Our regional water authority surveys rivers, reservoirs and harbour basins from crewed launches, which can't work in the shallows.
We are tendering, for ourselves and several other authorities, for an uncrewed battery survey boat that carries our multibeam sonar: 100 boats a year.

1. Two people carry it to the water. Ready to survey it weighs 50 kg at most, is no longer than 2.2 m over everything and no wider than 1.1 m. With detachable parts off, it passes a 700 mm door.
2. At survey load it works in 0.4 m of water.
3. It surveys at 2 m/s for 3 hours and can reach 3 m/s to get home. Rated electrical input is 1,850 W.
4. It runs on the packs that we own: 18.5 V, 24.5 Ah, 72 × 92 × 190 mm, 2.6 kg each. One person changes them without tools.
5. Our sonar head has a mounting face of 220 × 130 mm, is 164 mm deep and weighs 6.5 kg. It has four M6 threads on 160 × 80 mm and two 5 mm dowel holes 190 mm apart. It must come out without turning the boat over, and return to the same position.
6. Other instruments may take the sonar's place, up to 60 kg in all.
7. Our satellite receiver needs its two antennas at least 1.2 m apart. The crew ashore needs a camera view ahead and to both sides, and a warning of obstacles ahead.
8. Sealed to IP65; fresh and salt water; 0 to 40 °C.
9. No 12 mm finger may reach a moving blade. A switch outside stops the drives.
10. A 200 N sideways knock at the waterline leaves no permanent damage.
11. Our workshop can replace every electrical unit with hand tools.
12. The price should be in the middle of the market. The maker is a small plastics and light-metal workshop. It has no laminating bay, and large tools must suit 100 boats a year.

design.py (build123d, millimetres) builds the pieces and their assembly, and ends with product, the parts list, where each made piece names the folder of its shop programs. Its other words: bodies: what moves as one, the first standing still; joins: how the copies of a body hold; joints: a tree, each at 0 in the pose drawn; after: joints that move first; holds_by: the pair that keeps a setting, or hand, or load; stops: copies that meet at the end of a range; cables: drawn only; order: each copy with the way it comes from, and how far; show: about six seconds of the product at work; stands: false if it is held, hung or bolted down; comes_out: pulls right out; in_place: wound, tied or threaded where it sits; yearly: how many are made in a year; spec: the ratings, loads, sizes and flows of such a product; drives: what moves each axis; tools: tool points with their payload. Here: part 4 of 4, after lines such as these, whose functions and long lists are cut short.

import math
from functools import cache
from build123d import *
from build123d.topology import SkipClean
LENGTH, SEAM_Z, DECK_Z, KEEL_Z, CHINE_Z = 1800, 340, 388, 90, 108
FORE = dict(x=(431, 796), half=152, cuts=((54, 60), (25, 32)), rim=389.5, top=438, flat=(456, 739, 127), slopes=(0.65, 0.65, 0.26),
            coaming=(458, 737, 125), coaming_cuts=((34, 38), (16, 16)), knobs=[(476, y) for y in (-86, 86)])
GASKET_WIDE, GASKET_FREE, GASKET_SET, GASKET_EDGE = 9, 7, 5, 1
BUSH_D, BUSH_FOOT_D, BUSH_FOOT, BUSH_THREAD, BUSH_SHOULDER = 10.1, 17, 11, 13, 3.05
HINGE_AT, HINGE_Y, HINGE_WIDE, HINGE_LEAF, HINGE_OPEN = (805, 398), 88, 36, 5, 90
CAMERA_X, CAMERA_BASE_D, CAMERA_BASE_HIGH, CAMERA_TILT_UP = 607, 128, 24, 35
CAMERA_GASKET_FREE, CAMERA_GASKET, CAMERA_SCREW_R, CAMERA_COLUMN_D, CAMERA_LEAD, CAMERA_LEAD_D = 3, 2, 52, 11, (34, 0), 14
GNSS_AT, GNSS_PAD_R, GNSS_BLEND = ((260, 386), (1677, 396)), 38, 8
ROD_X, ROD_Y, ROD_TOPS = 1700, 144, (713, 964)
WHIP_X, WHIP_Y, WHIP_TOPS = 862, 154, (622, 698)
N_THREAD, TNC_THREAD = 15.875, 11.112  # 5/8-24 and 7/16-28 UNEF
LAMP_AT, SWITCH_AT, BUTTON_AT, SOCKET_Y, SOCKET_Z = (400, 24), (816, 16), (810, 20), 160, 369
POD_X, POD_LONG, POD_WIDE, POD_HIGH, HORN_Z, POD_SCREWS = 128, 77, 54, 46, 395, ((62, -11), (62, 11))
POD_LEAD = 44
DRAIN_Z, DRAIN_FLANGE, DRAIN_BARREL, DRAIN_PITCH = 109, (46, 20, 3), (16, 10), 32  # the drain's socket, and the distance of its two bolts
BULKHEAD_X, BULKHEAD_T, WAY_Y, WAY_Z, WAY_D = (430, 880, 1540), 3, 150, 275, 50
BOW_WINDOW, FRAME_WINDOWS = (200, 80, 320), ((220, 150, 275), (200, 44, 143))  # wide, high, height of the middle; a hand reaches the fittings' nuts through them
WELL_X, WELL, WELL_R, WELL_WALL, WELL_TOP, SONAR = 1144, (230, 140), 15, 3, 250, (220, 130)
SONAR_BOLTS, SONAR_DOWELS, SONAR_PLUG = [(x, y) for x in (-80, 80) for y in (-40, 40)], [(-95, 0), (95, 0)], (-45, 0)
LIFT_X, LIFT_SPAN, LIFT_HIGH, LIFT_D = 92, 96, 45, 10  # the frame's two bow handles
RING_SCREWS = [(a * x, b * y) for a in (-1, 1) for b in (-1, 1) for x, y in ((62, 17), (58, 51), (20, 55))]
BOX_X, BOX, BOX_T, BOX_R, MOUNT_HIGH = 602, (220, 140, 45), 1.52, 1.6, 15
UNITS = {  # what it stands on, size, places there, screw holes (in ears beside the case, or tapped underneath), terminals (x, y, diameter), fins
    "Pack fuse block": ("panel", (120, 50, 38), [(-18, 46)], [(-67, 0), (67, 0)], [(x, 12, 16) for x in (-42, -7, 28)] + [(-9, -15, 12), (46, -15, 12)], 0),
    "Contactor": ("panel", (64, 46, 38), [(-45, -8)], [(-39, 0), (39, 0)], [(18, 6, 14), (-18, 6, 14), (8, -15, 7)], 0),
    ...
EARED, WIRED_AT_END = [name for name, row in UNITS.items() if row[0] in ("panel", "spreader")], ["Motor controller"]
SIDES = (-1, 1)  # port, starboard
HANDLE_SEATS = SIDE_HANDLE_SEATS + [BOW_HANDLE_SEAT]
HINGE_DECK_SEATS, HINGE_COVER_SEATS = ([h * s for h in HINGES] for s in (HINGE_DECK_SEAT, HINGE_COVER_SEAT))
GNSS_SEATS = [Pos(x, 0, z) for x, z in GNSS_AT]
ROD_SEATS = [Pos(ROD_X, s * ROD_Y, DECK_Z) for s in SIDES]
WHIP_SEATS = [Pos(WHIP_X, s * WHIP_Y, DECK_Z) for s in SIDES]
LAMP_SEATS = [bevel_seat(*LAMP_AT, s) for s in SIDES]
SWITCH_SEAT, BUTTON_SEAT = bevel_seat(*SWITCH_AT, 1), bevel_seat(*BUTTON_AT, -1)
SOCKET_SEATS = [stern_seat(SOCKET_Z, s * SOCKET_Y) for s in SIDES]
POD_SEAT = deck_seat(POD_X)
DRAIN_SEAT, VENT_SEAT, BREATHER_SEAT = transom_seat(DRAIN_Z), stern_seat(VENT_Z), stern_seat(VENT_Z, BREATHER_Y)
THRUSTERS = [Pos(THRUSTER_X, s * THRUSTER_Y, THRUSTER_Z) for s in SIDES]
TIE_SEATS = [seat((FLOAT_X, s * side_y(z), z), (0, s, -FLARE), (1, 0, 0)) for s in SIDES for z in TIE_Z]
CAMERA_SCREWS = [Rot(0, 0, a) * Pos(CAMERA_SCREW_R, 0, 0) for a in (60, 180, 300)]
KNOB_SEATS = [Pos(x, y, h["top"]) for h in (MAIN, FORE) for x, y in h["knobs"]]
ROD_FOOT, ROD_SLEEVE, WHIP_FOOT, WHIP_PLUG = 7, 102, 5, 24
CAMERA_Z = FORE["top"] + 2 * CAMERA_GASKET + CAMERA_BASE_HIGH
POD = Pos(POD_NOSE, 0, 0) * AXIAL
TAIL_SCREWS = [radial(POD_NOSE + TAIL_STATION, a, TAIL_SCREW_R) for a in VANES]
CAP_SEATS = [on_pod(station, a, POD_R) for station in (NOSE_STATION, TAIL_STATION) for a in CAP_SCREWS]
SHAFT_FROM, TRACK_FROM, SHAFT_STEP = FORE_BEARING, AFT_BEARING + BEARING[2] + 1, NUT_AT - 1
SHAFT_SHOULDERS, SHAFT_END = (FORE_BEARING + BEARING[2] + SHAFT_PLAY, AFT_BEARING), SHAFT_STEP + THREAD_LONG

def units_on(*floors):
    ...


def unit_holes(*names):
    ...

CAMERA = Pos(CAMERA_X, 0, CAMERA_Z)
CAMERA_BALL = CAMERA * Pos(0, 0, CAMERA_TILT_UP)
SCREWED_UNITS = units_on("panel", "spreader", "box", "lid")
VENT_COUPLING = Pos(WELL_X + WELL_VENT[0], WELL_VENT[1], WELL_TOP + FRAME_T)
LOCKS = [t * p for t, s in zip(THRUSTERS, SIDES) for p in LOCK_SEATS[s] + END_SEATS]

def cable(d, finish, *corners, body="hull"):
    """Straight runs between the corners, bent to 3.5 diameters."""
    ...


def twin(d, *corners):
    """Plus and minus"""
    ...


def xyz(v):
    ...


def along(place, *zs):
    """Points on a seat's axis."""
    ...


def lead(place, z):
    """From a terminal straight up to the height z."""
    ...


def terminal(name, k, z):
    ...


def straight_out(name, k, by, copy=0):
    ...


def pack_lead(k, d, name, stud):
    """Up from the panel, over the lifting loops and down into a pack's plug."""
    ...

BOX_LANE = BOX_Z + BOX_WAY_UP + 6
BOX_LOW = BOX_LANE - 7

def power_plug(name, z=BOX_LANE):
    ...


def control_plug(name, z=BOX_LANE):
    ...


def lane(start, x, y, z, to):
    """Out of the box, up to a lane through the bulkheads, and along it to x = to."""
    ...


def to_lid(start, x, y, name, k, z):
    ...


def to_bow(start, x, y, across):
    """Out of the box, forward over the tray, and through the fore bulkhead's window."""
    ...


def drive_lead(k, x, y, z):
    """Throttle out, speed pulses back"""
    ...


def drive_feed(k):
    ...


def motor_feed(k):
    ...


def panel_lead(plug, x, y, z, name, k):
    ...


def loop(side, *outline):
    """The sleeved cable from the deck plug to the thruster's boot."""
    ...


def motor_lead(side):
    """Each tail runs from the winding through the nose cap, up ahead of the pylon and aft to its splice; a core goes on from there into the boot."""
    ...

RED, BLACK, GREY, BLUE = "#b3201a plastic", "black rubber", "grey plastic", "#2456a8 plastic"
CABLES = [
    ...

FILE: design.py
    *[wire for k in (0, 1) for wire in drive_feed(k) + motor_feed(k) + motor_lead(k)],
    loop(0, (1857, 435, -5), (1911, 385, -72), (1927, 300, -90), (1913, 210, -108)),
    loop(1, (1859, 430, -20), (1890, 388, -86), (1893, 290, -90), (1893, 182, -90)),
    *pack_lead(3, 3, "Control breaker", 0),
    *twin(3, *straight_out("Control breaker", 1, 20), (1477, -162, 268), (840, -162, 268), *along(BUTTON_SEAT * Pos(-3.5, 0, 0), -70, -26)),
    *twin(3, *lane(power_plug("pack", BOX_LOW), -76, -166, 242, 780), *along(BUTTON_SEAT * Pos(3.5, 0, 0), -70, -26)),
    *twin(2.5, *lane(power_plug("sonar"), -85, -137, 284, 1090), (1138, -120, 335), *terminal("Sonar interface", 1, 335)[::-1]),
    *twin(2, *to_lid(power_plug("switch"), -85, 88, "Network switch", 4, 296)),
    *twin(2, *to_lid(power_plug("computer", BOX_LOW), -76, 88, "Computer", 0, 304)),
    cable(3, GREY, *power_plug("control", BOX_LOW), *control_plug("supply", BOX_LOW)[::-1]),
    panel_lead("contactor", -55, -139, 267, "Contactor", 2), panel_lead("monitor", -22, 138, 266, "Battery monitor", 2),
    drive_lead(0, -20, -148, 258), drive_lead(1, -43, 164, 264),
    *twin(1.6, *lane(control_plug("stop"), 20, 170, 284, 790), *along(SWITCH_SEAT, -60, -24)),
    cable(4, GREY, *to_bow(control_plug("horn", BOX_LOW), 27, 112, 0), (POD_X + POD_LEAD, 0, BOW_WINDOW[2]), (POD_X + POD_LEAD, 0, HORN_Z),
          (POD_X + 22, 0, HORN_Z)),
    *[wire for name, x, y, s, place in zip(("port lamp", "starboard lamp"), (12, -10), (100, 128), SIDES, LAMP_SEATS)
      for wire in twin(1.6, *to_bow(control_plug(name, BOX_LOW), x, y, 50 * s), (LAMP_AT[0], 50 * s, BOW_WINDOW[2]), *along(place, -32, -14))],
    cable(3, GREY, *control_plug("receiver"), *terminal("Satellite receiver", 2, BOX_LANE)[::-1]),
    cable(3, GREY, *control_plug("radio"), *terminal("Radio", 4, BOX_LANE)[::-1]),
    cable(3, GREY, *to_lid(control_plug("computer"), -10, -90, "Computer", 2, 310)),
    cable(3, BLACK, *to_bow(terminal("Satellite receiver", 0, BOX_LANE), 34, 120, 20), (GNSS_AT[0][0] + 60, 20, BOW_WINDOW[2]), (GNSS_AT[0][0], 10, BOW_WINDOW[2]), *along(GNSS_SEATS[0], -40, -14)),
    cable(3, BLACK, *lane(terminal("Satellite receiver", 1, BOX_LANE), 44, 150, 290, 1600), *along(GNSS_SEATS[1], -60, -14)),
    cable(3.5, GREY, *lane(terminal("Satellite receiver", 3, BOX_LANE), 56, 144, 280, 1090), (1138, 120, 335), *terminal("Sonar interface", 3, 335)[::-1]),
    *[cable(3, BLACK, *lane(terminal("Radio", k, BOX_LANE), 76, s * WHIP_Y, 304, WHIP_X), *along(WHIP_SEATS[k], -12)) for k, s in enumerate(SIDES)],
    *[cable(3, BLACK, *lane(terminal("Radio", 2 + k, BOX_LANE), 84, s * 160, 280, 1620), *along(ROD_SEATS[k], -50, -14)) for k, s in enumerate(SIDES)],
    cable(8, BLACK, *terminal("Sonar interface", 0, 346), *lead(Pos(WELL_X + SONAR_PLUG[0], 0, WELL_TOP + 26), 346)[::-1]),
    cable(4, BLUE, *terminal("Network switch", 1, 298), (BOX_X - 40, -146, 298), (BOX_X + 60, -146, 275), (1125, -146, 275), (1173, -120, 335), *terminal("Sonar interface", 2, 335)[::-1]),
    cable(4, BLUE, *to_lid(terminal("Radio", 5, BOX_LANE), 64, -96, "Network switch", 2, 320)),
    cable(4, BLUE, *terminal("Network switch", 3, 302), *terminal("Computer", 1, 302)[::-1])]
VENT_HOSE = cable(6, "white plastic", *lead(VENT_COUPLING * Pos(0, 0, 18), 296), (VENT_COUPLING.position.X, -WAY_Y, 296), (1600, -WAY_Y, 288), *along(BREATHER_SEAT, -70, -22))
CAMERA_CABLE = cable(4, BLUE, *terminal("Network switch", 0, 345), (770, -50, 345), (770, 40, 345), (690, 20, 345))  # its bight lets the cover open
CAMERA_CABLE["through"] += [["hull", [590, 10, 345], [-1, 0, 0]], ["hull", [570, 5, 370], [0, 0, 1]], ["fore cover", [CAMERA_X + CAMERA_LEAD[0], 0, FORE["top"] - 14], [0, 0, 1]],
                            ["fore cover", [CAMERA_X + CAMERA_LEAD[0], 0, CAMERA_Z + 2], [0, 0, 1]]]


# ---------------------------------------------------------------- product

ORANGE, STEEL = "#fb4805 paint", "stainless steel 316"
UP, DOWN, AFT, AHEAD = [0, 0, 1], [0, 0, -1], [1, 0, 0], [-1, 0, 0]


def made(name, material, finish, **more):
    return {name: {"folder": name.lower().replace(" ", "_"), "material": material, "finish": finish, **more}}


def bought(name, what, finish=STEEL, grams=None, threads=(), **more):
    return {name: {"bought": what, "finish": finish, **({"grams": grams} if grams else {}), **({"threads": list(threads)} if threads else {}), **more}}


def thread(male, d, pitch, z0, z1, place=Pos(0, 0, 0)):
    return {"male": male, "d": d, "pitch": pitch, "from": xyz(along(place, z0)[0]), "to": xyz(along(place, z1)[0])}


def boxed(name, what, finish, grams):
    return bought(name, what, finish, grams, [thread(False, 4, 0.7, 0, 8, Pos(x, y, 0)) for x, y in UNITS[name][3] if name not in EARED])


def named(piece, *numbers):
    return [f"{piece}-{k}" for k in numbers]


def span(piece, first, last):
    return named(piece, *range(first, last + 1))


def normal(place, way=1):
    return [round(c * way, 4) for c in Plane(place).z_dir]


def put(names, way, travel=40):
    return {"put": [names] if isinstance(names, str) else names, "from": way, "travel": travel}


def each(names, places, way=1, travel=40):
    return [put(name, normal(place, way), travel) for name, place in zip(names, places)]


def first(name):
    return {"put": [name]}


def group(name, *steps):
    return {"group": name, "steps": list(steps)}


def copies_of(piece, units, names):
    owners = [name for name in units for _ in unit_holes(name)]
    return [f"{piece}-{k + 1}" for k, owner in enumerate(owners) if owner in names]


def screws_of(*names):
    return copies_of("Unit screw", SCREWED_UNITS, names)


def thruster_steps(k):
    side = ("Port", "Starboard")[k - 1]
    return [
        group(f"{side} rotor", first(f"Propeller shaft-{k}"), put(f"Motor rotor-{k}", AHEAD, 70), put([f"Bearing outer ring-{k}", f"Bearing inner ring-{k}"], AHEAD, 20),
              put([f"Bearing outer ring-{k + 2}", f"Bearing inner ring-{k + 2}"], AFT, 70)),
        group(f"{side} nose", first(f"Nose cap-{k}"), put(f"Nose O-ring-{k}", AFT, 12), put(span("Lead bung", 3 * k - 2, 3 * k), AFT, 12)),
        group(f"{side} tail", first(f"Tail cap-{k}"), put(f"Tail O-ring-{k}", AHEAD, 12), put(f"Lip seal-{k}", AFT, 15), put(f"Seal spacer-{k}", AFT, 15), put(f"Lip seal-{k + 2}", AFT, 15)),
        group(f"{side} cradle", first(f"Pod cradle-{k}"), put(span("Pylon insert", 2 * k - 1, 2 * k), UP, 20)),
        group(f"{side} pod", first(f"Pod tube-{k}"), put([f"Motor stator-{k}", f"Motor winding-{k}"], AFT, 115), put(f"@{side} nose", AHEAD, 35), {"put": [f"Lead potting-{k}"], "in_place": "poured"},
              put(f"@{side} rotor", AFT, 100), put(f"@{side} tail", AFT, 70), *each(span("Cap screw", 4 * k - 3, 4 * k), [POD * p for p in CAP_SEATS], travel=12),
              put(f"@{side} cradle", AFT, 150), put(f"Pylon screw-{k}", UP, 35), *[put(name, AFT, 50) for name in span("Lead splice", 3 * k - 2, 3 * k)],
              put(f"Drive pin-{k}", UP, 30), put(f"{side} propeller-1", AFT), put(f"Propeller washer-{k}", AFT, 20), put(f"Propeller nut-{k}", AFT, 20)),
        group(f"{side} thruster", first(f"Duct-{k}"), put(f"@{side} pod", AFT, 140), put(span("Roof screw", 2 * k - 1, 2 * k), UP, 35), put(f"Nozzle-{k}", AFT, 70),
              *each(span("Tail screw", 3 * k - 2, 3 * k), TAIL_SCREWS), put(f"Cable boot-{k}", AFT, 20)),
        put(f"@{side} thruster", DOWN), *each([span("Duct lock screw", 4 * k - 3, 4 * k - 2), span("Duct lock screw", 4 * k - 1, 4 * k)], LOCKS[4 * k - 4::2], travel=15)]


def float_steps(k):
    out, inboard, two = [0, SIDES[k - 1], 0], [0, -SIDES[k - 1], 0], (2 * k - 1, 2 * k)
    return [group(f"doubler {k}", first(f"Float doubler-{k}"), put(named("Float insert", *two), inboard)),
            group(f"float {k}", first(f"Float outer shell-{k}"), put(f"@doubler {k}", inboard), put(named("Float web", *two), inboard, 60), put(f"Float inner shell-{k}", inboard, 60),
                  {"put": [f"Float trim-{k}"], "in_place": "wound"}, put(f"Float arm-{k}", UP, 80), put(named("Float washer", *two), out), put(named("Float bolt", *two), out)),
            put(f"Arm pad-{k}", UP), put(f"@float {k}", UP, 200), put(named("Eye bolt", *two), UP)]


def fitting(name, nut, place, *also):
    return [put([name, *also], normal(place)), put(nut, normal(place, -1), 26)]


DOME_CAMERA = "pan-tilt dome camera with a geared stepper motor on each axis, PoE 5 W, IP66"
HINGE, LAMP, PLUG = "adjustable torque hinge 36 wide, acetal, with stop", "LED navigation lamp 12 V 1.2 W, IP67", "three-pole power plug 80 A, IP68, with screw ring"
MOTOR, TRIM = "frameless brushless motor 42 x 62, 18.5 V 700 W, 7000 rpm, with three waterproof tails 200 long, cooled through its housing", "EPDM edge trim, U section, cut to length"
BALL_BEARING = "sealed stainless ball bearing 698-2RS, 8 x 19 x 6"
ROD, CLEAT = "glass-fibre omni antenna with N plug", "soft webbing carry handle with ribbed rubber grip and two anchors"
WHIP, TOGGLE, D_SEAL = "mobile network whip antenna with TNC plug", "sealed toggle switch 24 V 5 A with boot", "soft hollow D seal 9 x 7, EPDM sponge, self-adhesive, cut to length"
CAMERA_FIXED, CAMERA_PANS, CAMERA_TILTS = ["Camera housing-1", "Camera ring-1", "Camera dome-1", "Pan motor-1"], ["Camera yoke-1", "Tilt motor-1"], ["Camera ball-1", "Camera lens-1"]
PANEL_UNITS, UNIT_NUTS = units_on("panel"), span("Unit nut", 1, len(unit_holes(*units_on("panel"))))
HANDLES = [*span("Side handle", 1, 4), "Bow handle-1"]
UNSCREWED = 360 * 10

product = {
    "name": "Uncrewed hydrographic survey boat",
    "yearly": 100,
    "stands": False,
    "pieces": {
        **made("Hull", "ABS", ORANGE), **made("Deck", "ABS", ORANGE), **made("Main cover", "ABS", ORANGE), **made("Fore cover", "ABS", ORANGE),
        **made("Float outer shell", "ABS", ORANGE), **made("Float inner shell", "ABS", ORANGE),
        **made("Cover rib", "ABS", "dark grey plastic"), **made("Camera gasket", "foam", "black rubber"),  # soft closed-cell EPDM sponge
        **made("Knob bush", STEEL, STEEL, threads=[thread(False, 6, 1, GASKET_SET, GASKET_SET - BUSH_THREAD)]),
        **made("Backing plate", "aluminium 6061-T6", "aluminium"), **made("Handle plate", "aluminium 6061-T6", "aluminium"),
        **made("Float insert", STEEL, STEEL), **made("Float doubler", "aluminium 5052-H32", "aluminium"), **made("Thruster insert", STEEL, STEEL),
        **made("Sensor pod", "PA12", ORANGE), **made("Camera base", "PA12", "white plastic"),
        **made("Float arm", "aluminium 5052-H32", ORANGE), **made("Arm bracket", "aluminium 5052-H32", ORANGE), **made("Arm pad", "ABS", "#fb4805 plastic"),
        **made("Cross member", "aluminium 5052-H32", "aluminium"), **made("Rod doubler", "aluminium 5052-H32", "aluminium"),
        **made("Thruster plate", "aluminium 6061-T6", "black anodised aluminium"), **made("Duct", "PA6-GF30", "#3a3a42 plastic"), **made("Nozzle", "PA6-GF30", "white plastic"),
        **made("Pod cradle", "PA12", "black plastic"),
        **made("Pod tube", "aluminium 6061-T6", "black anodised aluminium"), **made("Nose cap", "aluminium 6061-T6", "black anodised aluminium"),
        **made("Tail cap", "aluminium 6061-T6", "black anodised aluminium"), **made("Propeller shaft", STEEL, STEEL, threads=[thread(True, 6, 1, SHAFT_END, SHAFT_STEP + 1.5)]),
        **made("Port propeller", "PA12", "black plastic"), **made("Starboard propeller", "PA12", "black plastic"),
        **made("Fore bulkhead", "ABS", "dark grey plastic"), **made("Mid bulkhead", "ABS", "dark grey plastic"), **made("Aft bulkhead", "ABS", "dark grey plastic"),
        **made("Stringer", "ABS", "dark grey plastic"), **made("Bearer", "ABS", "dark grey plastic"),
        **made("Well wall", "ABS", "dark grey plastic"), **made("Well strap", "ABS", "dark grey plastic"), **made("Well flange", "ABS", "dark grey plastic"),
        **made("Well web", "ABS", "dark grey plastic"),
        **made("Sonar frame", "aluminium 6061-T6", "aluminium"), **made("Sonar fairing", "acetal (POM)", "black plastic"),
        **made("Battery tray", "aluminium 5052-H32", "aluminium"), **made("Equipment tray", "aluminium 5052-H32", "aluminium"),
        **made("Power panel", "aluminium 5052-H32", "aluminium"), **made("Heat spreader", "aluminium 6061-T6", "aluminium"), **made("Spreader ring", "aluminium 5052-H32", "aluminium"),
        **made("Box base", "aluminium 5052-H32", "aluminium"), **made("Box lid", "aluminium 5052-H32", "aluminium"),
        **made("Pack mat", "rubber EPDM", "black rubber"), **made("Power board", "FR4", "green plastic"), **made("Control board", "FR4", "green plastic"),
        **made("Float web", "ABS", "dark grey plastic"),
        **bought("Fore rub rail", TRIM + " 2400", "black rubber", material="rubber EPDM"), **bought("Aft rub rail", TRIM + " 1150", "black rubber", material="rubber EPDM"),
        **bought("Float trim", TRIM + " 1400", "black rubber", material="rubber EPDM"),
        **bought("Main gasket", D_SEAL + " 1400", "black rubber", 30, material="foam"), **bought("Fore gasket", D_SEAL + " 880", "black rubber", 19, material="foam"),
        **bought("Bow foam", "two-part polyurethane resin for closed-cell buoyancy foam of 32 kg/m3, poured", "#e8dfb0 plastic", 280, material="foam"),
        **bought("Lead potting", "marine potting compound, poured", "black rubber", material="silicone"),
        **bought("Spreader bed", "elastic marine bedding compound for use under water, polyurethane, poured", "black rubber", material="TPU"),
        **bought("Lead bung", "single-wire rubber bung 5.5 x 6 for a 3.8 wire", "black rubber", material="rubber EPDM"),
        **bought("Lead splice", "step-down butt splice 4 to 8 mm2, crimped and soldered, in a submersible adhesive-lined shrink sleeve", "black plastic", 5, material="copper"),
        **bought("Knob", "star knob M6 x 12, stainless", "chrome", 30, [thread(True, 6, 1, 0, -12)], material=STEEL),
        **bought("Hinge deck leaf", HINGE, "black plastic", 14, material="acetal (POM)"), **bought("Hinge cover leaf", HINGE, "black plastic", 8, material="acetal (POM)"),
        **bought("Side handle", CLEAT, "black rubber", 55, material="rubber EPDM"), **bought("Bow handle", CLEAT, "black rubber", 55, material="rubber EPDM"),
        **bought("Handle anchor", CLEAT, "black plastic", 6, material="PA6"),
        **bought("Satellite antenna", "multi-band GNSS antenna 5 V, stud mount", "white plastic", 90, [thread(True, 16, 1, 0, -14)], material="PC"),
        **bought("Rod socket", "N bulkhead jack", "chrome", 40, [thread(True, 16, 1, 0, -14), thread(True, N_THREAD, 1.058, 6, 15)], material="brass C360"),
        **bought("Rod sleeve", ROD, "black paint", 60, [thread(False, N_THREAD, 1.058, ROD_FOOT, 16)], material="aluminium 6061-T6"),
        **bought("Short rod antenna", ROD, "#a3a7b5 plastic", 50, material="PA6-GF30"), **bought("Long rod antenna", ROD, "#a3a7b5 plastic", 100, material="PA6-GF30"),
        **bought("Whip socket", "TNC bulkhead jack", "chrome", 18, [thread(True, 12, 1, 0, -12), thread(True, TNC_THREAD, 0.907, 4.5, 12)], material="brass C360"),
        **bought("Whip plug", WHIP, "chrome", 12, [thread(False, TNC_THREAD, 0.907, WHIP_FOOT, 13)], material="brass C360"), **bought("Short whip", WHIP, "black plastic", 18, material="ABS"),
        **bought("Long whip", "UHF whip antenna with TNC plug", "black plastic", 30, [thread(False, TNC_THREAD, 0.907, WHIP_FOOT, 13)], material="ABS"),
        **bought("Lamp", LAMP, "chrome", 18, [thread(True, 12, 1, 0, -14)], material=STEEL), **bought("Lamp lens", LAMP, "white plastic", 4, material="PC"),

        **bought("Stop switch", TOGGLE, "chrome", 23, [thread(True, 12, 1, 0, -24)], material="brass C360"), **bought("Switch boot", TOGGLE, "black rubber", 2, material="silicone"),
        **bought("Main switch", "latching two-pole push button 24 V 10 A, IP67", "chrome", 25, [thread(True, 16, 1, 0, -26)], material=STEEL),
        **bought("Switch nut", "panel nut M16 x 1", "chrome", 6, [thread(False, 16, 1, 0, 4)], material="brass C360"),
        **bought("Deck socket", "three-pole panel socket 80 A, IP68", "chrome", 40, [thread(True, 20, 1, 0, -16), thread(True, 20, 1, 3, 14)], material="brass C360"),
        **bought("Thruster plug", PLUG, "black plastic", 45, material="PA6"), **bought("Plug ring", PLUG, "chrome", 20, [thread(False, 20, 1, 4, 14)], material="brass C360"),
        **bought("Cable boot", "angled cable boot 18 with collar", "#6a6a70 plastic", 12, material="TPE"),
        **bought("Drain socket", "flanged drain socket M12 with two countersunk holes, stainless", STEEL, 25, [thread(False, 12, 1, DRAIN_FLANGE[2], -DRAIN_BARREL[1])], material=STEEL),
        **bought("Drain plug", "drain plug M12 with seal", "black plastic", 4, [thread(True, 12, 1, 0, -10)], material="PA6"),
        **bought("Vent", "membrane vent M12 with seal", "black plastic", 4, [thread(True, 12, 1, 0, -10)], material="PA6"),
        **bought("Well breather", "hull outlet M12 with seal and a tail for a 6 hose", "black plastic", 4, [thread(True, 12, 1, 0, -10)], material="PA6"),
        **bought("Vent coupling", "self-closing coupling M5 with seal, for a 6 hose", STEEL, 6, [thread(True, 5, 0.8, 0, -4)], material=STEEL),
        **bought("Lifting handle", "bow handle 96 x 45, M5, anodised", "black anodised aluminium", 32, [thread(False, 5, 0.8, 0, 10, Pos(0, s * LIFT_SPAN / 2, 0)) for s in SIDES],
                 material="aluminium 6061-T6"),
        **bought("Small panel nut", "panel nut M12 x 1", "chrome", 4, [thread(False, 12, 1, 0, 4)], material="brass C360"),
        **bought("Antenna nut", "panel nut M16 x 1", "chrome", 6, [thread(False, 16, 1, 0, 4)], material="brass C360"),
        **bought("Socket nut", "panel nut M20 x 1", "chrome", 8, [thread(False, 20, 1, 0, 4)], material="brass C360"),
        **bought("Obstacle sensor", "ultrasonic ranger 5 V with horn, IP67", "#b4b4bc plastic", 50, material="PVC"),
        **bought("Camera housing", DOME_CAMERA, "black paint", 170, [thread(False, 4, 0.7, 0, 11, p) for p in CAMERA_SCREWS], material="aluminium A380"),
        **bought("Camera ring", DOME_CAMERA, "white plastic", 15, material="PC"), **bought("Camera dome", DOME_CAMERA, "clear", 20, material="PC"),
        **bought("Pan motor", DOME_CAMERA, "zinc steel", 30, material="steel DC01"), **bought("Camera yoke", DOME_CAMERA, "#30323e plastic", 20, material="ABS"),
        **bought("Tilt motor", DOME_CAMERA, "zinc steel", 6, material="steel DC01"), **bought("Camera ball", DOME_CAMERA, "#30323e plastic", 30, material="ABS"),
        **bought("Camera lens", DOME_CAMERA, "#101828 plastic", 15, material="glass"),
        **bought("Eye bolt", "ring eye bolt M8 x 25, stainless", "chrome", 50, [thread(True, 8, 1.25, 0, -25)], material=STEEL),
        **bought("Eye nut", "self-clinching nut M8 with knurled collar, stainless", STEEL, 4, [thread(False, 8, 1.25, -0.9, 5.5)], material=STEEL),
        **bought("Motor stator", MOTOR, "blackened steel", 230, material="electrical steel M270-35A"), **bought("Motor winding", MOTOR, "copper", 140, material="copper"),
        **bought("Motor rotor", MOTOR, "chrome", 170, material="steel C45"),
        **bought("Lip seal", "shaft lip seal 8 x 14 x 4, NBR, packed with waterproof grease", "black rubber", 1, material="rubber NBR"),
        **bought("Seal spacer", "spacer ring 12 x 14 x 3, stainless", STEEL, 1, material=STEEL),
        **bought("Well O-ring", "O-ring 235 x 3, EPDM", "black rubber", 6, material="rubber EPDM"), **bought("Sonar O-ring", "O-ring 195 x 3, EPDM", "black rubber", 5, material="rubber EPDM"),
        **bought("Way grommet", "rubber grommet for a 50 hole", "black rubber", 3, material="rubber EPDM"),
        **bought("Lead grommet", "split rubber grommet for a 14 hole and a 4 cable", "black rubber", 1, material="rubber EPDM"),
        **bought("Box edging", TRIM + " 390", "black rubber", 3, material="rubber EPDM"),
        **bought("Sonar head", "multibeam echosounder head 400 kHz 40 W with inertial unit and sound-speed probe", "#20242c plastic", 6500,
                 [thread(False, 6, 1, 0, -14, Pos(x, y, 0)) for x, y in SONAR_BOLTS], material="aluminium 6061-T6"),
        **bought("Battery pack", "lithium battery pack 18.5 V 24.5 Ah with protection circuit, thermistor, lifting loop and socket", "#2a5caa plastic", 2600, material="ABS"),
        **bought("Pack plug", "keyed two-pole anti-spark plug 90 A", "#e0b020 plastic", 12, material="PA6"),
        **bought("Battery strap", "hook-and-loop strap 25 x 850", "black fabric", 15, material="fabric"),
        **boxed("Pack fuse block", "battery combiner with three ideal diodes, three MIDI fuses 60 A and return bar", "black plastic", 300),
        **boxed("Control breaker", "circuit breaker 10 A, 32 V, surface mount", "black plastic", 60),
        **boxed("Sonar interface", "sonar interface unit with the head's power supply and a time input, 10 to 28 V, 10 W", "dark grey paint", 900),
        **boxed("Network switch", "PoE network switch 12 V 4 W, five ports", "#2456a8 paint", 180),
        **boxed("Contactor", "sealed contactor 200 A with precharge circuit and auxiliary contact, coil 12 V 2.4 W", "black plastic", 260),
        **boxed("Battery monitor", "Hall current and voltage sensor 200 A 28 V, supply 5 V", "black plastic", 60),
        **boxed("Motor fuse block", "fuse block with two MIDI fuses 80 A, an outlet fused 15 A and return bar", "black plastic", 110),
        **boxed("Shunt regulator", "shunt regulator for an 18.5 V rail with built-in dump resistor of 2 ohm, in an aluminium case", "aluminium", 130),
        **boxed("Motor controller", "reversible brushless motor controller 18.5 V 100 A with settable current limit and ramp and a speed output, potted on a metal base", "#b3201a paint", 170),
        **boxed("Satellite receiver", "dual-antenna RTK GNSS receiver 5 V 2 W with 1PPS output", "aluminium", 60),
        **boxed("Radio", "radio module 5 V 3 W with Ethernet: data link, hand control, 4G and UHF", "aluminium", 55),
        **boxed("Computer", "fanless logging computer 12 V 12 W", "dark grey paint", 650),
        **bought("Rubber mount", "rubber mount 15 x 15 with two M4 studs", "black rubber", 7, [thread(True, 4, 0.7, 0, -6), thread(True, 4, 0.7, MOUNT_HIGH, MOUNT_HIGH + 10)],
                 material=STEEL),  # rubber between two steel ends
        **bought("Box pillar", "hexagon spacer M4 x 45", "brass", 13, [thread(False, 4, 0.7, 0, 12), thread(False, 4, 0.7, BOX[2], BOX[2] - 12)], material="brass C360"),
        **bought("Bearing outer ring", BALL_BEARING, STEEL, 5, material="stainless steel 420"), **bought("Bearing inner ring", BALL_BEARING, STEEL, 2, material="stainless steel 420"),
        # Screws are A4; those of the thrusters, floats and sonar, and the antenna nuts, are set in thread locker, which also keeps the water from the aluminium's threads
        **{name: {"bought": what, "finish": STEEL} for name, what in {
            "Hinge screw": "ISO7380 M5x14", "Handle screw": "ISO7380 M5x16", "Sensor pod screw": "TAPPING 3.5x16", "Camera screw": "ISO4762 M4x40", "Float washer": "ISO7089 M8",
            "Float bolt": "ISO4017 M8x20", "Tie screw": "ISO7380 M6x16", "Tie nut": "CLINCH M6", "Plate screw": "ISO4762 M5x16", "Duct lock screw": "ISO7380 M3x10",
            "Tail screw": "ISO10642 M3x30", "Pylon screw": "ISO4762 M4x16", "Roof screw": "ISO7380 M4x14", "Cap screw": "ISO7380 M3x8",
            "Drive pin": "ISO2338 3x20", "Propeller washer": "ISO7089 M6", "Propeller nut": "ISO10511 M6", "Fairing screw": "ISO10642 M4x12", "Frame screw": "ISO4762 M4x12",
            "Sonar screw": "ISO4762 M6x16", "Sonar dowel": "ISO2338 5x16", "Tray screw": "TAPPING 3.5x16", "Unit screw": "ISO7380 M4x8", "Unit nut": "CLINCH M4", "Mount nut": "CLINCH M4",
            "Well dowel": "ISO2338 5x16", "Lifting screw": "ISO10642 M5x12", "Interface screw": "ISO10642 M4x10", "Panel screw": "ISO7380 M5x12",
            "Ring screw": "ISO10642 M3x12", "Drain screw": "ISO10642 M4x16", "Drain washer": "ISO7089 M4", "Drain nut": "ISO10511 M4",
            "Lid screw": "ISO7380 M4x8", "Standoff": "STANDOFF M3x8", "Board screw": "ISO7380 M3x8"}.items()},
        "Well insert": {"bought": "INSERT M4x8"}, "Pylon insert": {"bought": "INSERT M4x8"}, "Nose O-ring": {"bought": "ORING 38x2"}, "Tail O-ring": {"bought": "ORING 39x2"}},
    "bodies": {
        "hull": ["Hull-1"],
        **{f"{side.lower()} propeller": [f"{side} propeller-1", *[f"{p}-{k}" for p in ("Propeller shaft", "Motor rotor", "Drive pin", "Propeller washer", "Propeller nut")], *named("Bearing inner ring", k, k + 2)]
           for k, side in ((1, "Port"), (2, "Starboard"))},
        "fore cover": ["Fore cover-1", *span("Hinge cover leaf", 1, 2), *span("Hinge screw", 5, 8), *span("Backing plate", 3, 4), *span("Camera gasket", 1, 2), "Lead grommet-1", "Camera base-1",
                       *span("Camera screw", 1, 3), *CAMERA_FIXED],
        "camera yoke": CAMERA_PANS, "camera ball": CAMERA_TILTS, "port knob": ["Knob-5"], "starboard knob": ["Knob-6"]},
    "joins": [
        *[[name, "Hull-1", "glue"] for name in ("Deck-1", "Fore rub rail-1", "Aft rub rail-1", "Fore bulkhead-1", "Mid bulkhead-1", "Aft bulkhead-1", "Well flange-1", "Bow foam-1", "Spreader bed-1",
                                                *span("Stringer", 1, 2), *span("Bearer", 1, 2), *span("Thruster insert", 1, 4), *span("Arm bracket", 1, 2))],
        *[[name, "Deck-1", "glue"] for name in ("Main gasket-1", "Fore gasket-1", *span("Knob bush", 1, 6), *span("Backing plate", 1, 2), *span("Handle plate", 1, 5), *span("Arm pad", 1, 2),
                                                *span("Rod doubler", 1, 2), "Fore bulkhead-1", "Mid bulkhead-1", "Aft bulkhead-1")],
        *[[name, on, "glue"] for on, names in (("Fore cover-1", span("Backing plate", 3, 4)), ("Aft bulkhead-1", span("Backing plate", 5, 6)), ("Main cover-1", span("Cover rib", 1, 2)),
                                               ("Well flange-2", span("Well dowel", 1, 2))) for name in names],
        *[[name, "Sonar head-1", "glue"] for name in span("Sonar dowel", 1, 2)],  # with retaining compound
        # Not glued but bedded in marine sealant, and held by their nuts and screws; the hinge, tie, drain and ring screws are bedded too
        *[[name, "Deck-1", "glue"] for piece in ("Satellite antenna", "Rod socket", "Whip socket", "Lamp", "Deck socket") for name in span(piece, 1, 2)],
        *[[name, "Deck-1", "glue"] for name in ("Stop switch-1", "Main switch-1", "Switch nut-1", *span("Handle anchor", 1, 10), *span("Small panel nut", 1, 7), *span("Socket nut", 1, 2))],
        ["Well breather-1", "Deck-1", "glue"], ["Drain socket-1", "Hull-1", "glue"],
        ["Heat spreader-1", "Spreader bed-1", "glue"], ["Obstacle sensor-1", "Sensor pod-1", "glue"], ["Sensor pod-1", "Deck-1", "glue"],
        *[[wall, name, "glue"] for wall in span("Well wall", 1, 2) for name in span("Well flange", 1, 2) + span("Well strap", 1, 2)],
        *[[f"Well strap-{k}", name, "glue"] for k in (1, 2) for name in span("Well flange", 1, 2)],
        *[[f"Well web-{k}", name, "glue"] for k in (1, 2) for name in (f"Well strap-{k}", "Well flange-2", *span("Stringer", 1, 2), "Hull-1")],
        *[[name, f"Well flange-{1 + k // 8}", "press"] for k, name in enumerate(span("Well insert", 1, 16))],  # knurled, and pressed in hot
        *[[name, on, "press"] for on, names in (("Power panel-1", UNIT_NUTS),
                                                ("Equipment tray-1", span("Mount nut", 1, 4)), ("Cross member-1", span("Tie nut", 1, 4)), ("Box base-1", span("Standoff", 1, 8))) for name in names],
        *[[f"Pack plug-{k}", f"Battery pack-{k}", "press"] for k in range(1, 5)], ["Pack mat-1", "Battery tray-1", "glue"],
        *[[name, "Battery tray-1", "tie"] for name in span("Battery strap", 1, 2)],  # drawn tight over the packs and closed by hook and loop
        *[[name, "Pack mat-1", "rests"] for name in span("Battery pack", 1, 4)],  # inside the crate's walls, and under the straps
        *[join for k in (1, 2) for join in (
            [f"Float inner shell-{k}", f"Float outer shell-{k}", "glue"], [f"Float trim-{k}", f"Float outer shell-{k}", "glue"], [f"Float doubler-{k}", f"Float outer shell-{k}", "glue"],
            *[[web, f"{on}-{k}", "glue"] for web in named("Float web", 2 * k - 1, 2 * k) for on in ("Float outer shell", "Float inner shell", "Float doubler")],
            *[[f"{piece}-{n}", f"{on}-{k}", "press"] for piece, on in (("Float insert", "Float doubler"), ("Eye nut", "Arm bracket"), ("Pylon insert", "Pod cradle")) for n in (2 * k - 1, 2 * k)],
            [f"Cable boot-{k}", f"Duct-{k}", "glue"], *[[name, f"Nose cap-{k}", "press"] for name in span("Lead bung", 3 * k - 2, 3 * k)], [f"Lead potting-{k}", f"Nose cap-{k}", "glue"],
            [f"Motor stator-{k}", f"Pod tube-{k}", "glue"], [f"Motor rotor-{k}", f"Propeller shaft-{k}", "glue"], [f"Drive pin-{k}", f"Propeller shaft-{k}", "press"],
            *[[name, f"Propeller shaft-{k}", "press"] for name in named("Bearing inner ring", k, k + 2)], *[[name, f"Tail cap-{k}", "press"] for name in named("Lip seal", k, k + 2)])]],
    "joints": [
        *[{"name": name, "type": "hinge", "on": "hull", "moves": name, "at": xyz(t.position), "axis": AFT} for name, t in zip(("port propeller", "starboard propeller"), THRUSTERS)],
        {"name": "fore hatch", "type": "hinge", "on": "hull", "moves": "fore cover", "at": [HINGE_AT[0], 0, HINGE_AT[1]], "axis": [0, 1, 0], "range": [0, HINGE_OPEN],
         "after": {"port knob": UNSCREWED, "starboard knob": UNSCREWED}, "holds_by": ["Hinge deck leaf-1", "Hinge cover leaf-1"]},
        *[{"name": name, "type": "screw", "on": "hull", "moves": name, "at": xyz(place.position), "axis": UP, "pitch": 1, "range": [0, UNSCREWED], "comes_out": True}
          for name, place in zip(("port knob", "starboard knob"), KNOB_SEATS[4:])],
        {"name": "camera pan", "type": "hinge", "on": "fore cover", "moves": "camera yoke", "at": xyz(CAMERA.position), "axis": UP, "range": [-175, 175]},
        {"name": "camera tilt", "type": "hinge", "on": "camera yoke", "moves": "camera ball", "at": xyz(CAMERA_BALL.position), "axis": [0, 1, 0], "range": [0, 90]}],
    "stops": [{"joint": "fore hatch", "at": HINGE_OPEN, "between": ["Hinge cover leaf-1", "Hinge deck leaf-1"]}, {"joint": "fore hatch", "at": 0, "between": ["Fore cover-1", "Knob bush-5"]}],
    "drives": [
        *[{"joint": name, "by": [f"Motor stator-{k}", f"Motor rotor-{k}"], "rated": 0.95, "peak": 1.4, "speed": 42000} for k, name in ((1, "port propeller"), (2, "starboard propeller"))],
        {"joint": "camera pan", "by": ["Pan motor-1", "Camera yoke-1"], "rated": 0.03, "peak": 0.04, "speed": 60},
        {"joint": "camera tilt", "by": ["Tilt motor-1", "Camera ball-1"], "rated": 0.02, "peak": 0.025, "speed": 50}],
    "tools": [{"on": "Sonar frame-1", "at": [WELL_X, 0, KEEL_Z], "payload_kg": 60}],
    "cables": CABLES + [CAMERA_CABLE, VENT_HOSE],
    "order": [
        first("Hull-1"), {"put": ["Spreader bed-1"], "in_place": "poured"}, put("Heat spreader-1", UP, 260), put("Spreader ring-1", DOWN), put(span("Ring screw", 1, len(RING_SCREWS)), DOWN),
        put(span("Thruster insert", 1, 4) + span("Bearer", 1, 2), UP, 260), put(span("Stringer", 1, 2), UP, 260),
        group("aft bulkhead", first("Aft bulkhead-1"), put(span("Backing plate", 5, 6), AFT)), put(["Fore bulkhead-1", "Mid bulkhead-1"], UP, 270), put("@aft bulkhead", UP, 270),
        put(span("Way grommet", 1, 4), AFT, 10),
        group("well", first("Well flange-1"), put("Well wall-1", UP), put("Well wall-2", UP, 180), put(span("Well strap", 1, 2), UP, 180), put("Well flange-2", UP),
              put(span("Well insert", 1, 8), DOWN, 15), put(span("Well insert", 9, 16) + span("Well dowel", 1, 2), UP, 15), put("Well web-1", AHEAD), put("Well web-2", AFT)),
        put("@well", UP, 300),
        {"put": ["Bow foam-1"], "in_place": "poured"},
        *each(["Drain socket-1", span("Drain screw", 1, 2), "Drain plug-1"], [DRAIN_SEAT] * 3), *each([span("Drain washer", 1, 2), span("Drain nut", 1, 2)], [DRAIN_SEAT] * 2, -1, 26),
        put("Sonar fairing-1", DOWN), put(span("Fairing screw", 1, 8), DOWN), put(span("Thruster plate", 1, 2), DOWN), put(span("Plate screw", 1, 8), DOWN),
        group("equipment tray", first("Equipment tray-1"), put(span("Mount nut", 1, 4), DOWN)), put("@equipment tray", UP, 230), put(span("Tray screw", 1, 4), UP, 230),
        group("cross member", first("Cross member-1"), *each(span("Tie nut", 1, 4), TIE_SEATS, -1, 12)), put("@cross member", UP, 120),
        *[step for k in (1, 2) for step in (group(f"bracket {k}", first(f"Arm bracket-{k}"), put(span("Eye nut", 2 * k - 1, 2 * k), DOWN)), put(f"@bracket {k}", [0, SIDES[k - 1], 0], 90))],
        *each(span("Tie screw", 1, 4), TIE_SEATS),
        group("sensor", first("Sensor pod-1"), put("Obstacle sensor-1", AHEAD)),
        group("deck", first("Deck-1"), put(span("Knob bush", 1, 6), DOWN, 130), put(span("Backing plate", 1, 2) + span("Rod doubler", 1, 2), DOWN, 70),
              *each(span("Handle plate", 1, 5), HANDLE_SEATS, -1, 70), *each([[name, *span("Handle anchor", 2 * k + 1, 2 * k + 2)] for k, name in enumerate(HANDLES)], HANDLE_SEATS),
              *each([span("Handle screw", 4 * k + 1, 4 * k + 4) for k in range(5)], HANDLE_SEATS),
              *[step for k in (0, 1) for step in (
                  *fitting(f"Satellite antenna-{k + 1}", f"Antenna nut-{k + 1}", GNSS_SEATS[k]), *fitting(f"Rod socket-{k + 1}", f"Antenna nut-{k + 3}", ROD_SEATS[k]),
                  *fitting(f"Whip socket-{k + 1}", f"Small panel nut-{k + 1}", WHIP_SEATS[k]), *fitting(f"Lamp-{k + 1}", f"Small panel nut-{k + 3}", LAMP_SEATS[k], f"Lamp lens-{k + 1}"),
                  *fitting(f"Deck socket-{k + 1}", f"Socket nut-{k + 1}", SOCKET_SEATS[k]))],
              *fitting("Stop switch-1", "Small panel nut-5", SWITCH_SEAT, "Switch boot-1"), *fitting("Main switch-1", "Switch nut-1", BUTTON_SEAT),
              *fitting("Vent-1", "Small panel nut-6", VENT_SEAT), *fitting("Well breather-1", "Small panel nut-7", BREATHER_SEAT),
              put("@sensor", normal(POD_SEAT)), put(span("Sensor pod screw", 1, 2), normal(POD_SEAT, -1), 60)),
        put("@deck", UP, 80), {"put": ["Fore rub rail-1", "Aft rub rail-1"], "in_place": "wound"},  # rails and float trims are pressed on along the flange
        *thruster_steps(1), *thruster_steps(2),
        *each([[f"Thruster plug-{k}", f"Plug ring-{k}"] for k in (1, 2)], SOCKET_SEATS),
        # The electrics go in through the hatches, as they come out for service
        put(span("Motor controller", 1, 2), UP, 380), put(screws_of("Motor controller"), UP, 380),
        group("panel", first("Power panel-1"), put(UNIT_NUTS, AFT), put([f"{name}-1" for name in PANEL_UNITS], AHEAD), put(screws_of(*PANEL_UNITS), AHEAD, 60)),
        {"put": ["@panel"], "path": [[-130, 0, 0], [0, 0, 300]]}, {"put": span("Panel screw", 1, 4), "path": [[-130, 0, 0], [0, 0, 300]]},
        group("battery tray", first("Battery tray-1"), put("Pack mat-1", UP, 130)), put("@battery tray", UP, 340), put(span("Tray screw", 5, 8), UP, 340),
        group("box", first("Box base-1"), put(span("Standoff", 1, 8), DOWN), put(["Power board-1", "Control board-1", "Satellite receiver-1", "Radio-1"], UP, 60), put(span("Board screw", 1, 8), UP, 60),
              put(screws_of(*units_on("box")), DOWN), *[put(f"Box edging-{k + 1}", [0, s, 0], 10) for k, s in enumerate(SIDES)]),
        group("lid", first("Box lid-1"), put(["Network switch-1", "Computer-1"], UP), put(screws_of(*units_on("lid")), DOWN, 60)),
        *[put(names, UP, 280) for names in (span("Rubber mount", 1, 4), "@box", span("Box pillar", 1, 4), "@lid", span("Lid screw", 1, 4))],
        group("sonar head", first("Sonar head-1"), put(span("Sonar dowel", 1, 2), UP, 15)),
        group("sonar", first("Sonar frame-1"), put([*span("Lifting handle", 1, 2), "Sonar interface-1", "Vent coupling-1"], UP), put(span("Lifting screw", 1, 4) + span("Interface screw", 1, 4), DOWN),
              put("Sonar O-ring-1", DOWN), put("@sonar head", DOWN), put(span("Sonar screw", 1, 4), UP, 70)),
        put("Well O-ring-1", UP, 220), put("@sonar", UP, 380), put(span("Frame screw", 1, 8), UP, 220),
        put(span("Battery pack", 1, 4), UP, 320), {"put": span("Battery strap", 1, 2), "in_place": "tied"}, put(span("Pack plug", 1, 4), UP, 130),
        put(["Main gasket-1", "Fore gasket-1"], UP), group("main cover", first("Main cover-1"), put(span("Cover rib", 1, 2), DOWN, 70)), put("@main cover", UP, 80),
        group("fore cover", first("Fore cover-1"), *each([span("Backing plate", 3, 4)], HINGE_COVER_SEATS, -1), *[put([f"Hinge cover leaf-{k}", f"Hinge deck leaf-{k}"], AFT) for k in (1, 2)],
              *each([span("Hinge screw", 5, 8)], HINGE_COVER_SEATS), put(["Camera gasket-1", "Lead grommet-1"], UP), put("Camera base-1", UP), put("Camera gasket-2", UP),
              put(CAMERA_FIXED + CAMERA_PANS + CAMERA_TILTS, UP), put(span("Camera screw", 1, 3), DOWN, 70)),
        put("@fore cover", UP, 80), put(span("Hinge screw", 1, 4), UP, 70), put(span("Knob", 1, 6), UP),
        *float_steps(1), *float_steps(2),
        put(["Rod sleeve-1", "Short rod antenna-1"], UP), put(["Rod sleeve-2", "Long rod antenna-1"], UP), put(["Whip plug-1", "Short whip-1"], UP), put("Long whip-1", UP)],
    "show": [
        {"move": {"port propeller": 1080, "starboard propeller": -1080, "camera pan": 100}, "seconds": 2, "steady": True},
        {"move": {"port propeller": 2160, "starboard propeller": 0, "camera pan": -20, "camera tilt": 50}, "seconds": 2, "steady": True},
        {"move": {"port propeller": 3240, "starboard propeller": -1080, "camera pan": -100, "camera tilt": 0}, "seconds": 2, "steady": True}],
    # The mass is an estimate: ready to survey, with packs and sonar.
    "spec": {"size": [None, None, ROD_TOPS[1]], "grams": 40000, "volts": 18.5, "watts": 1850, "ip": 65, "run_hours": 3}}
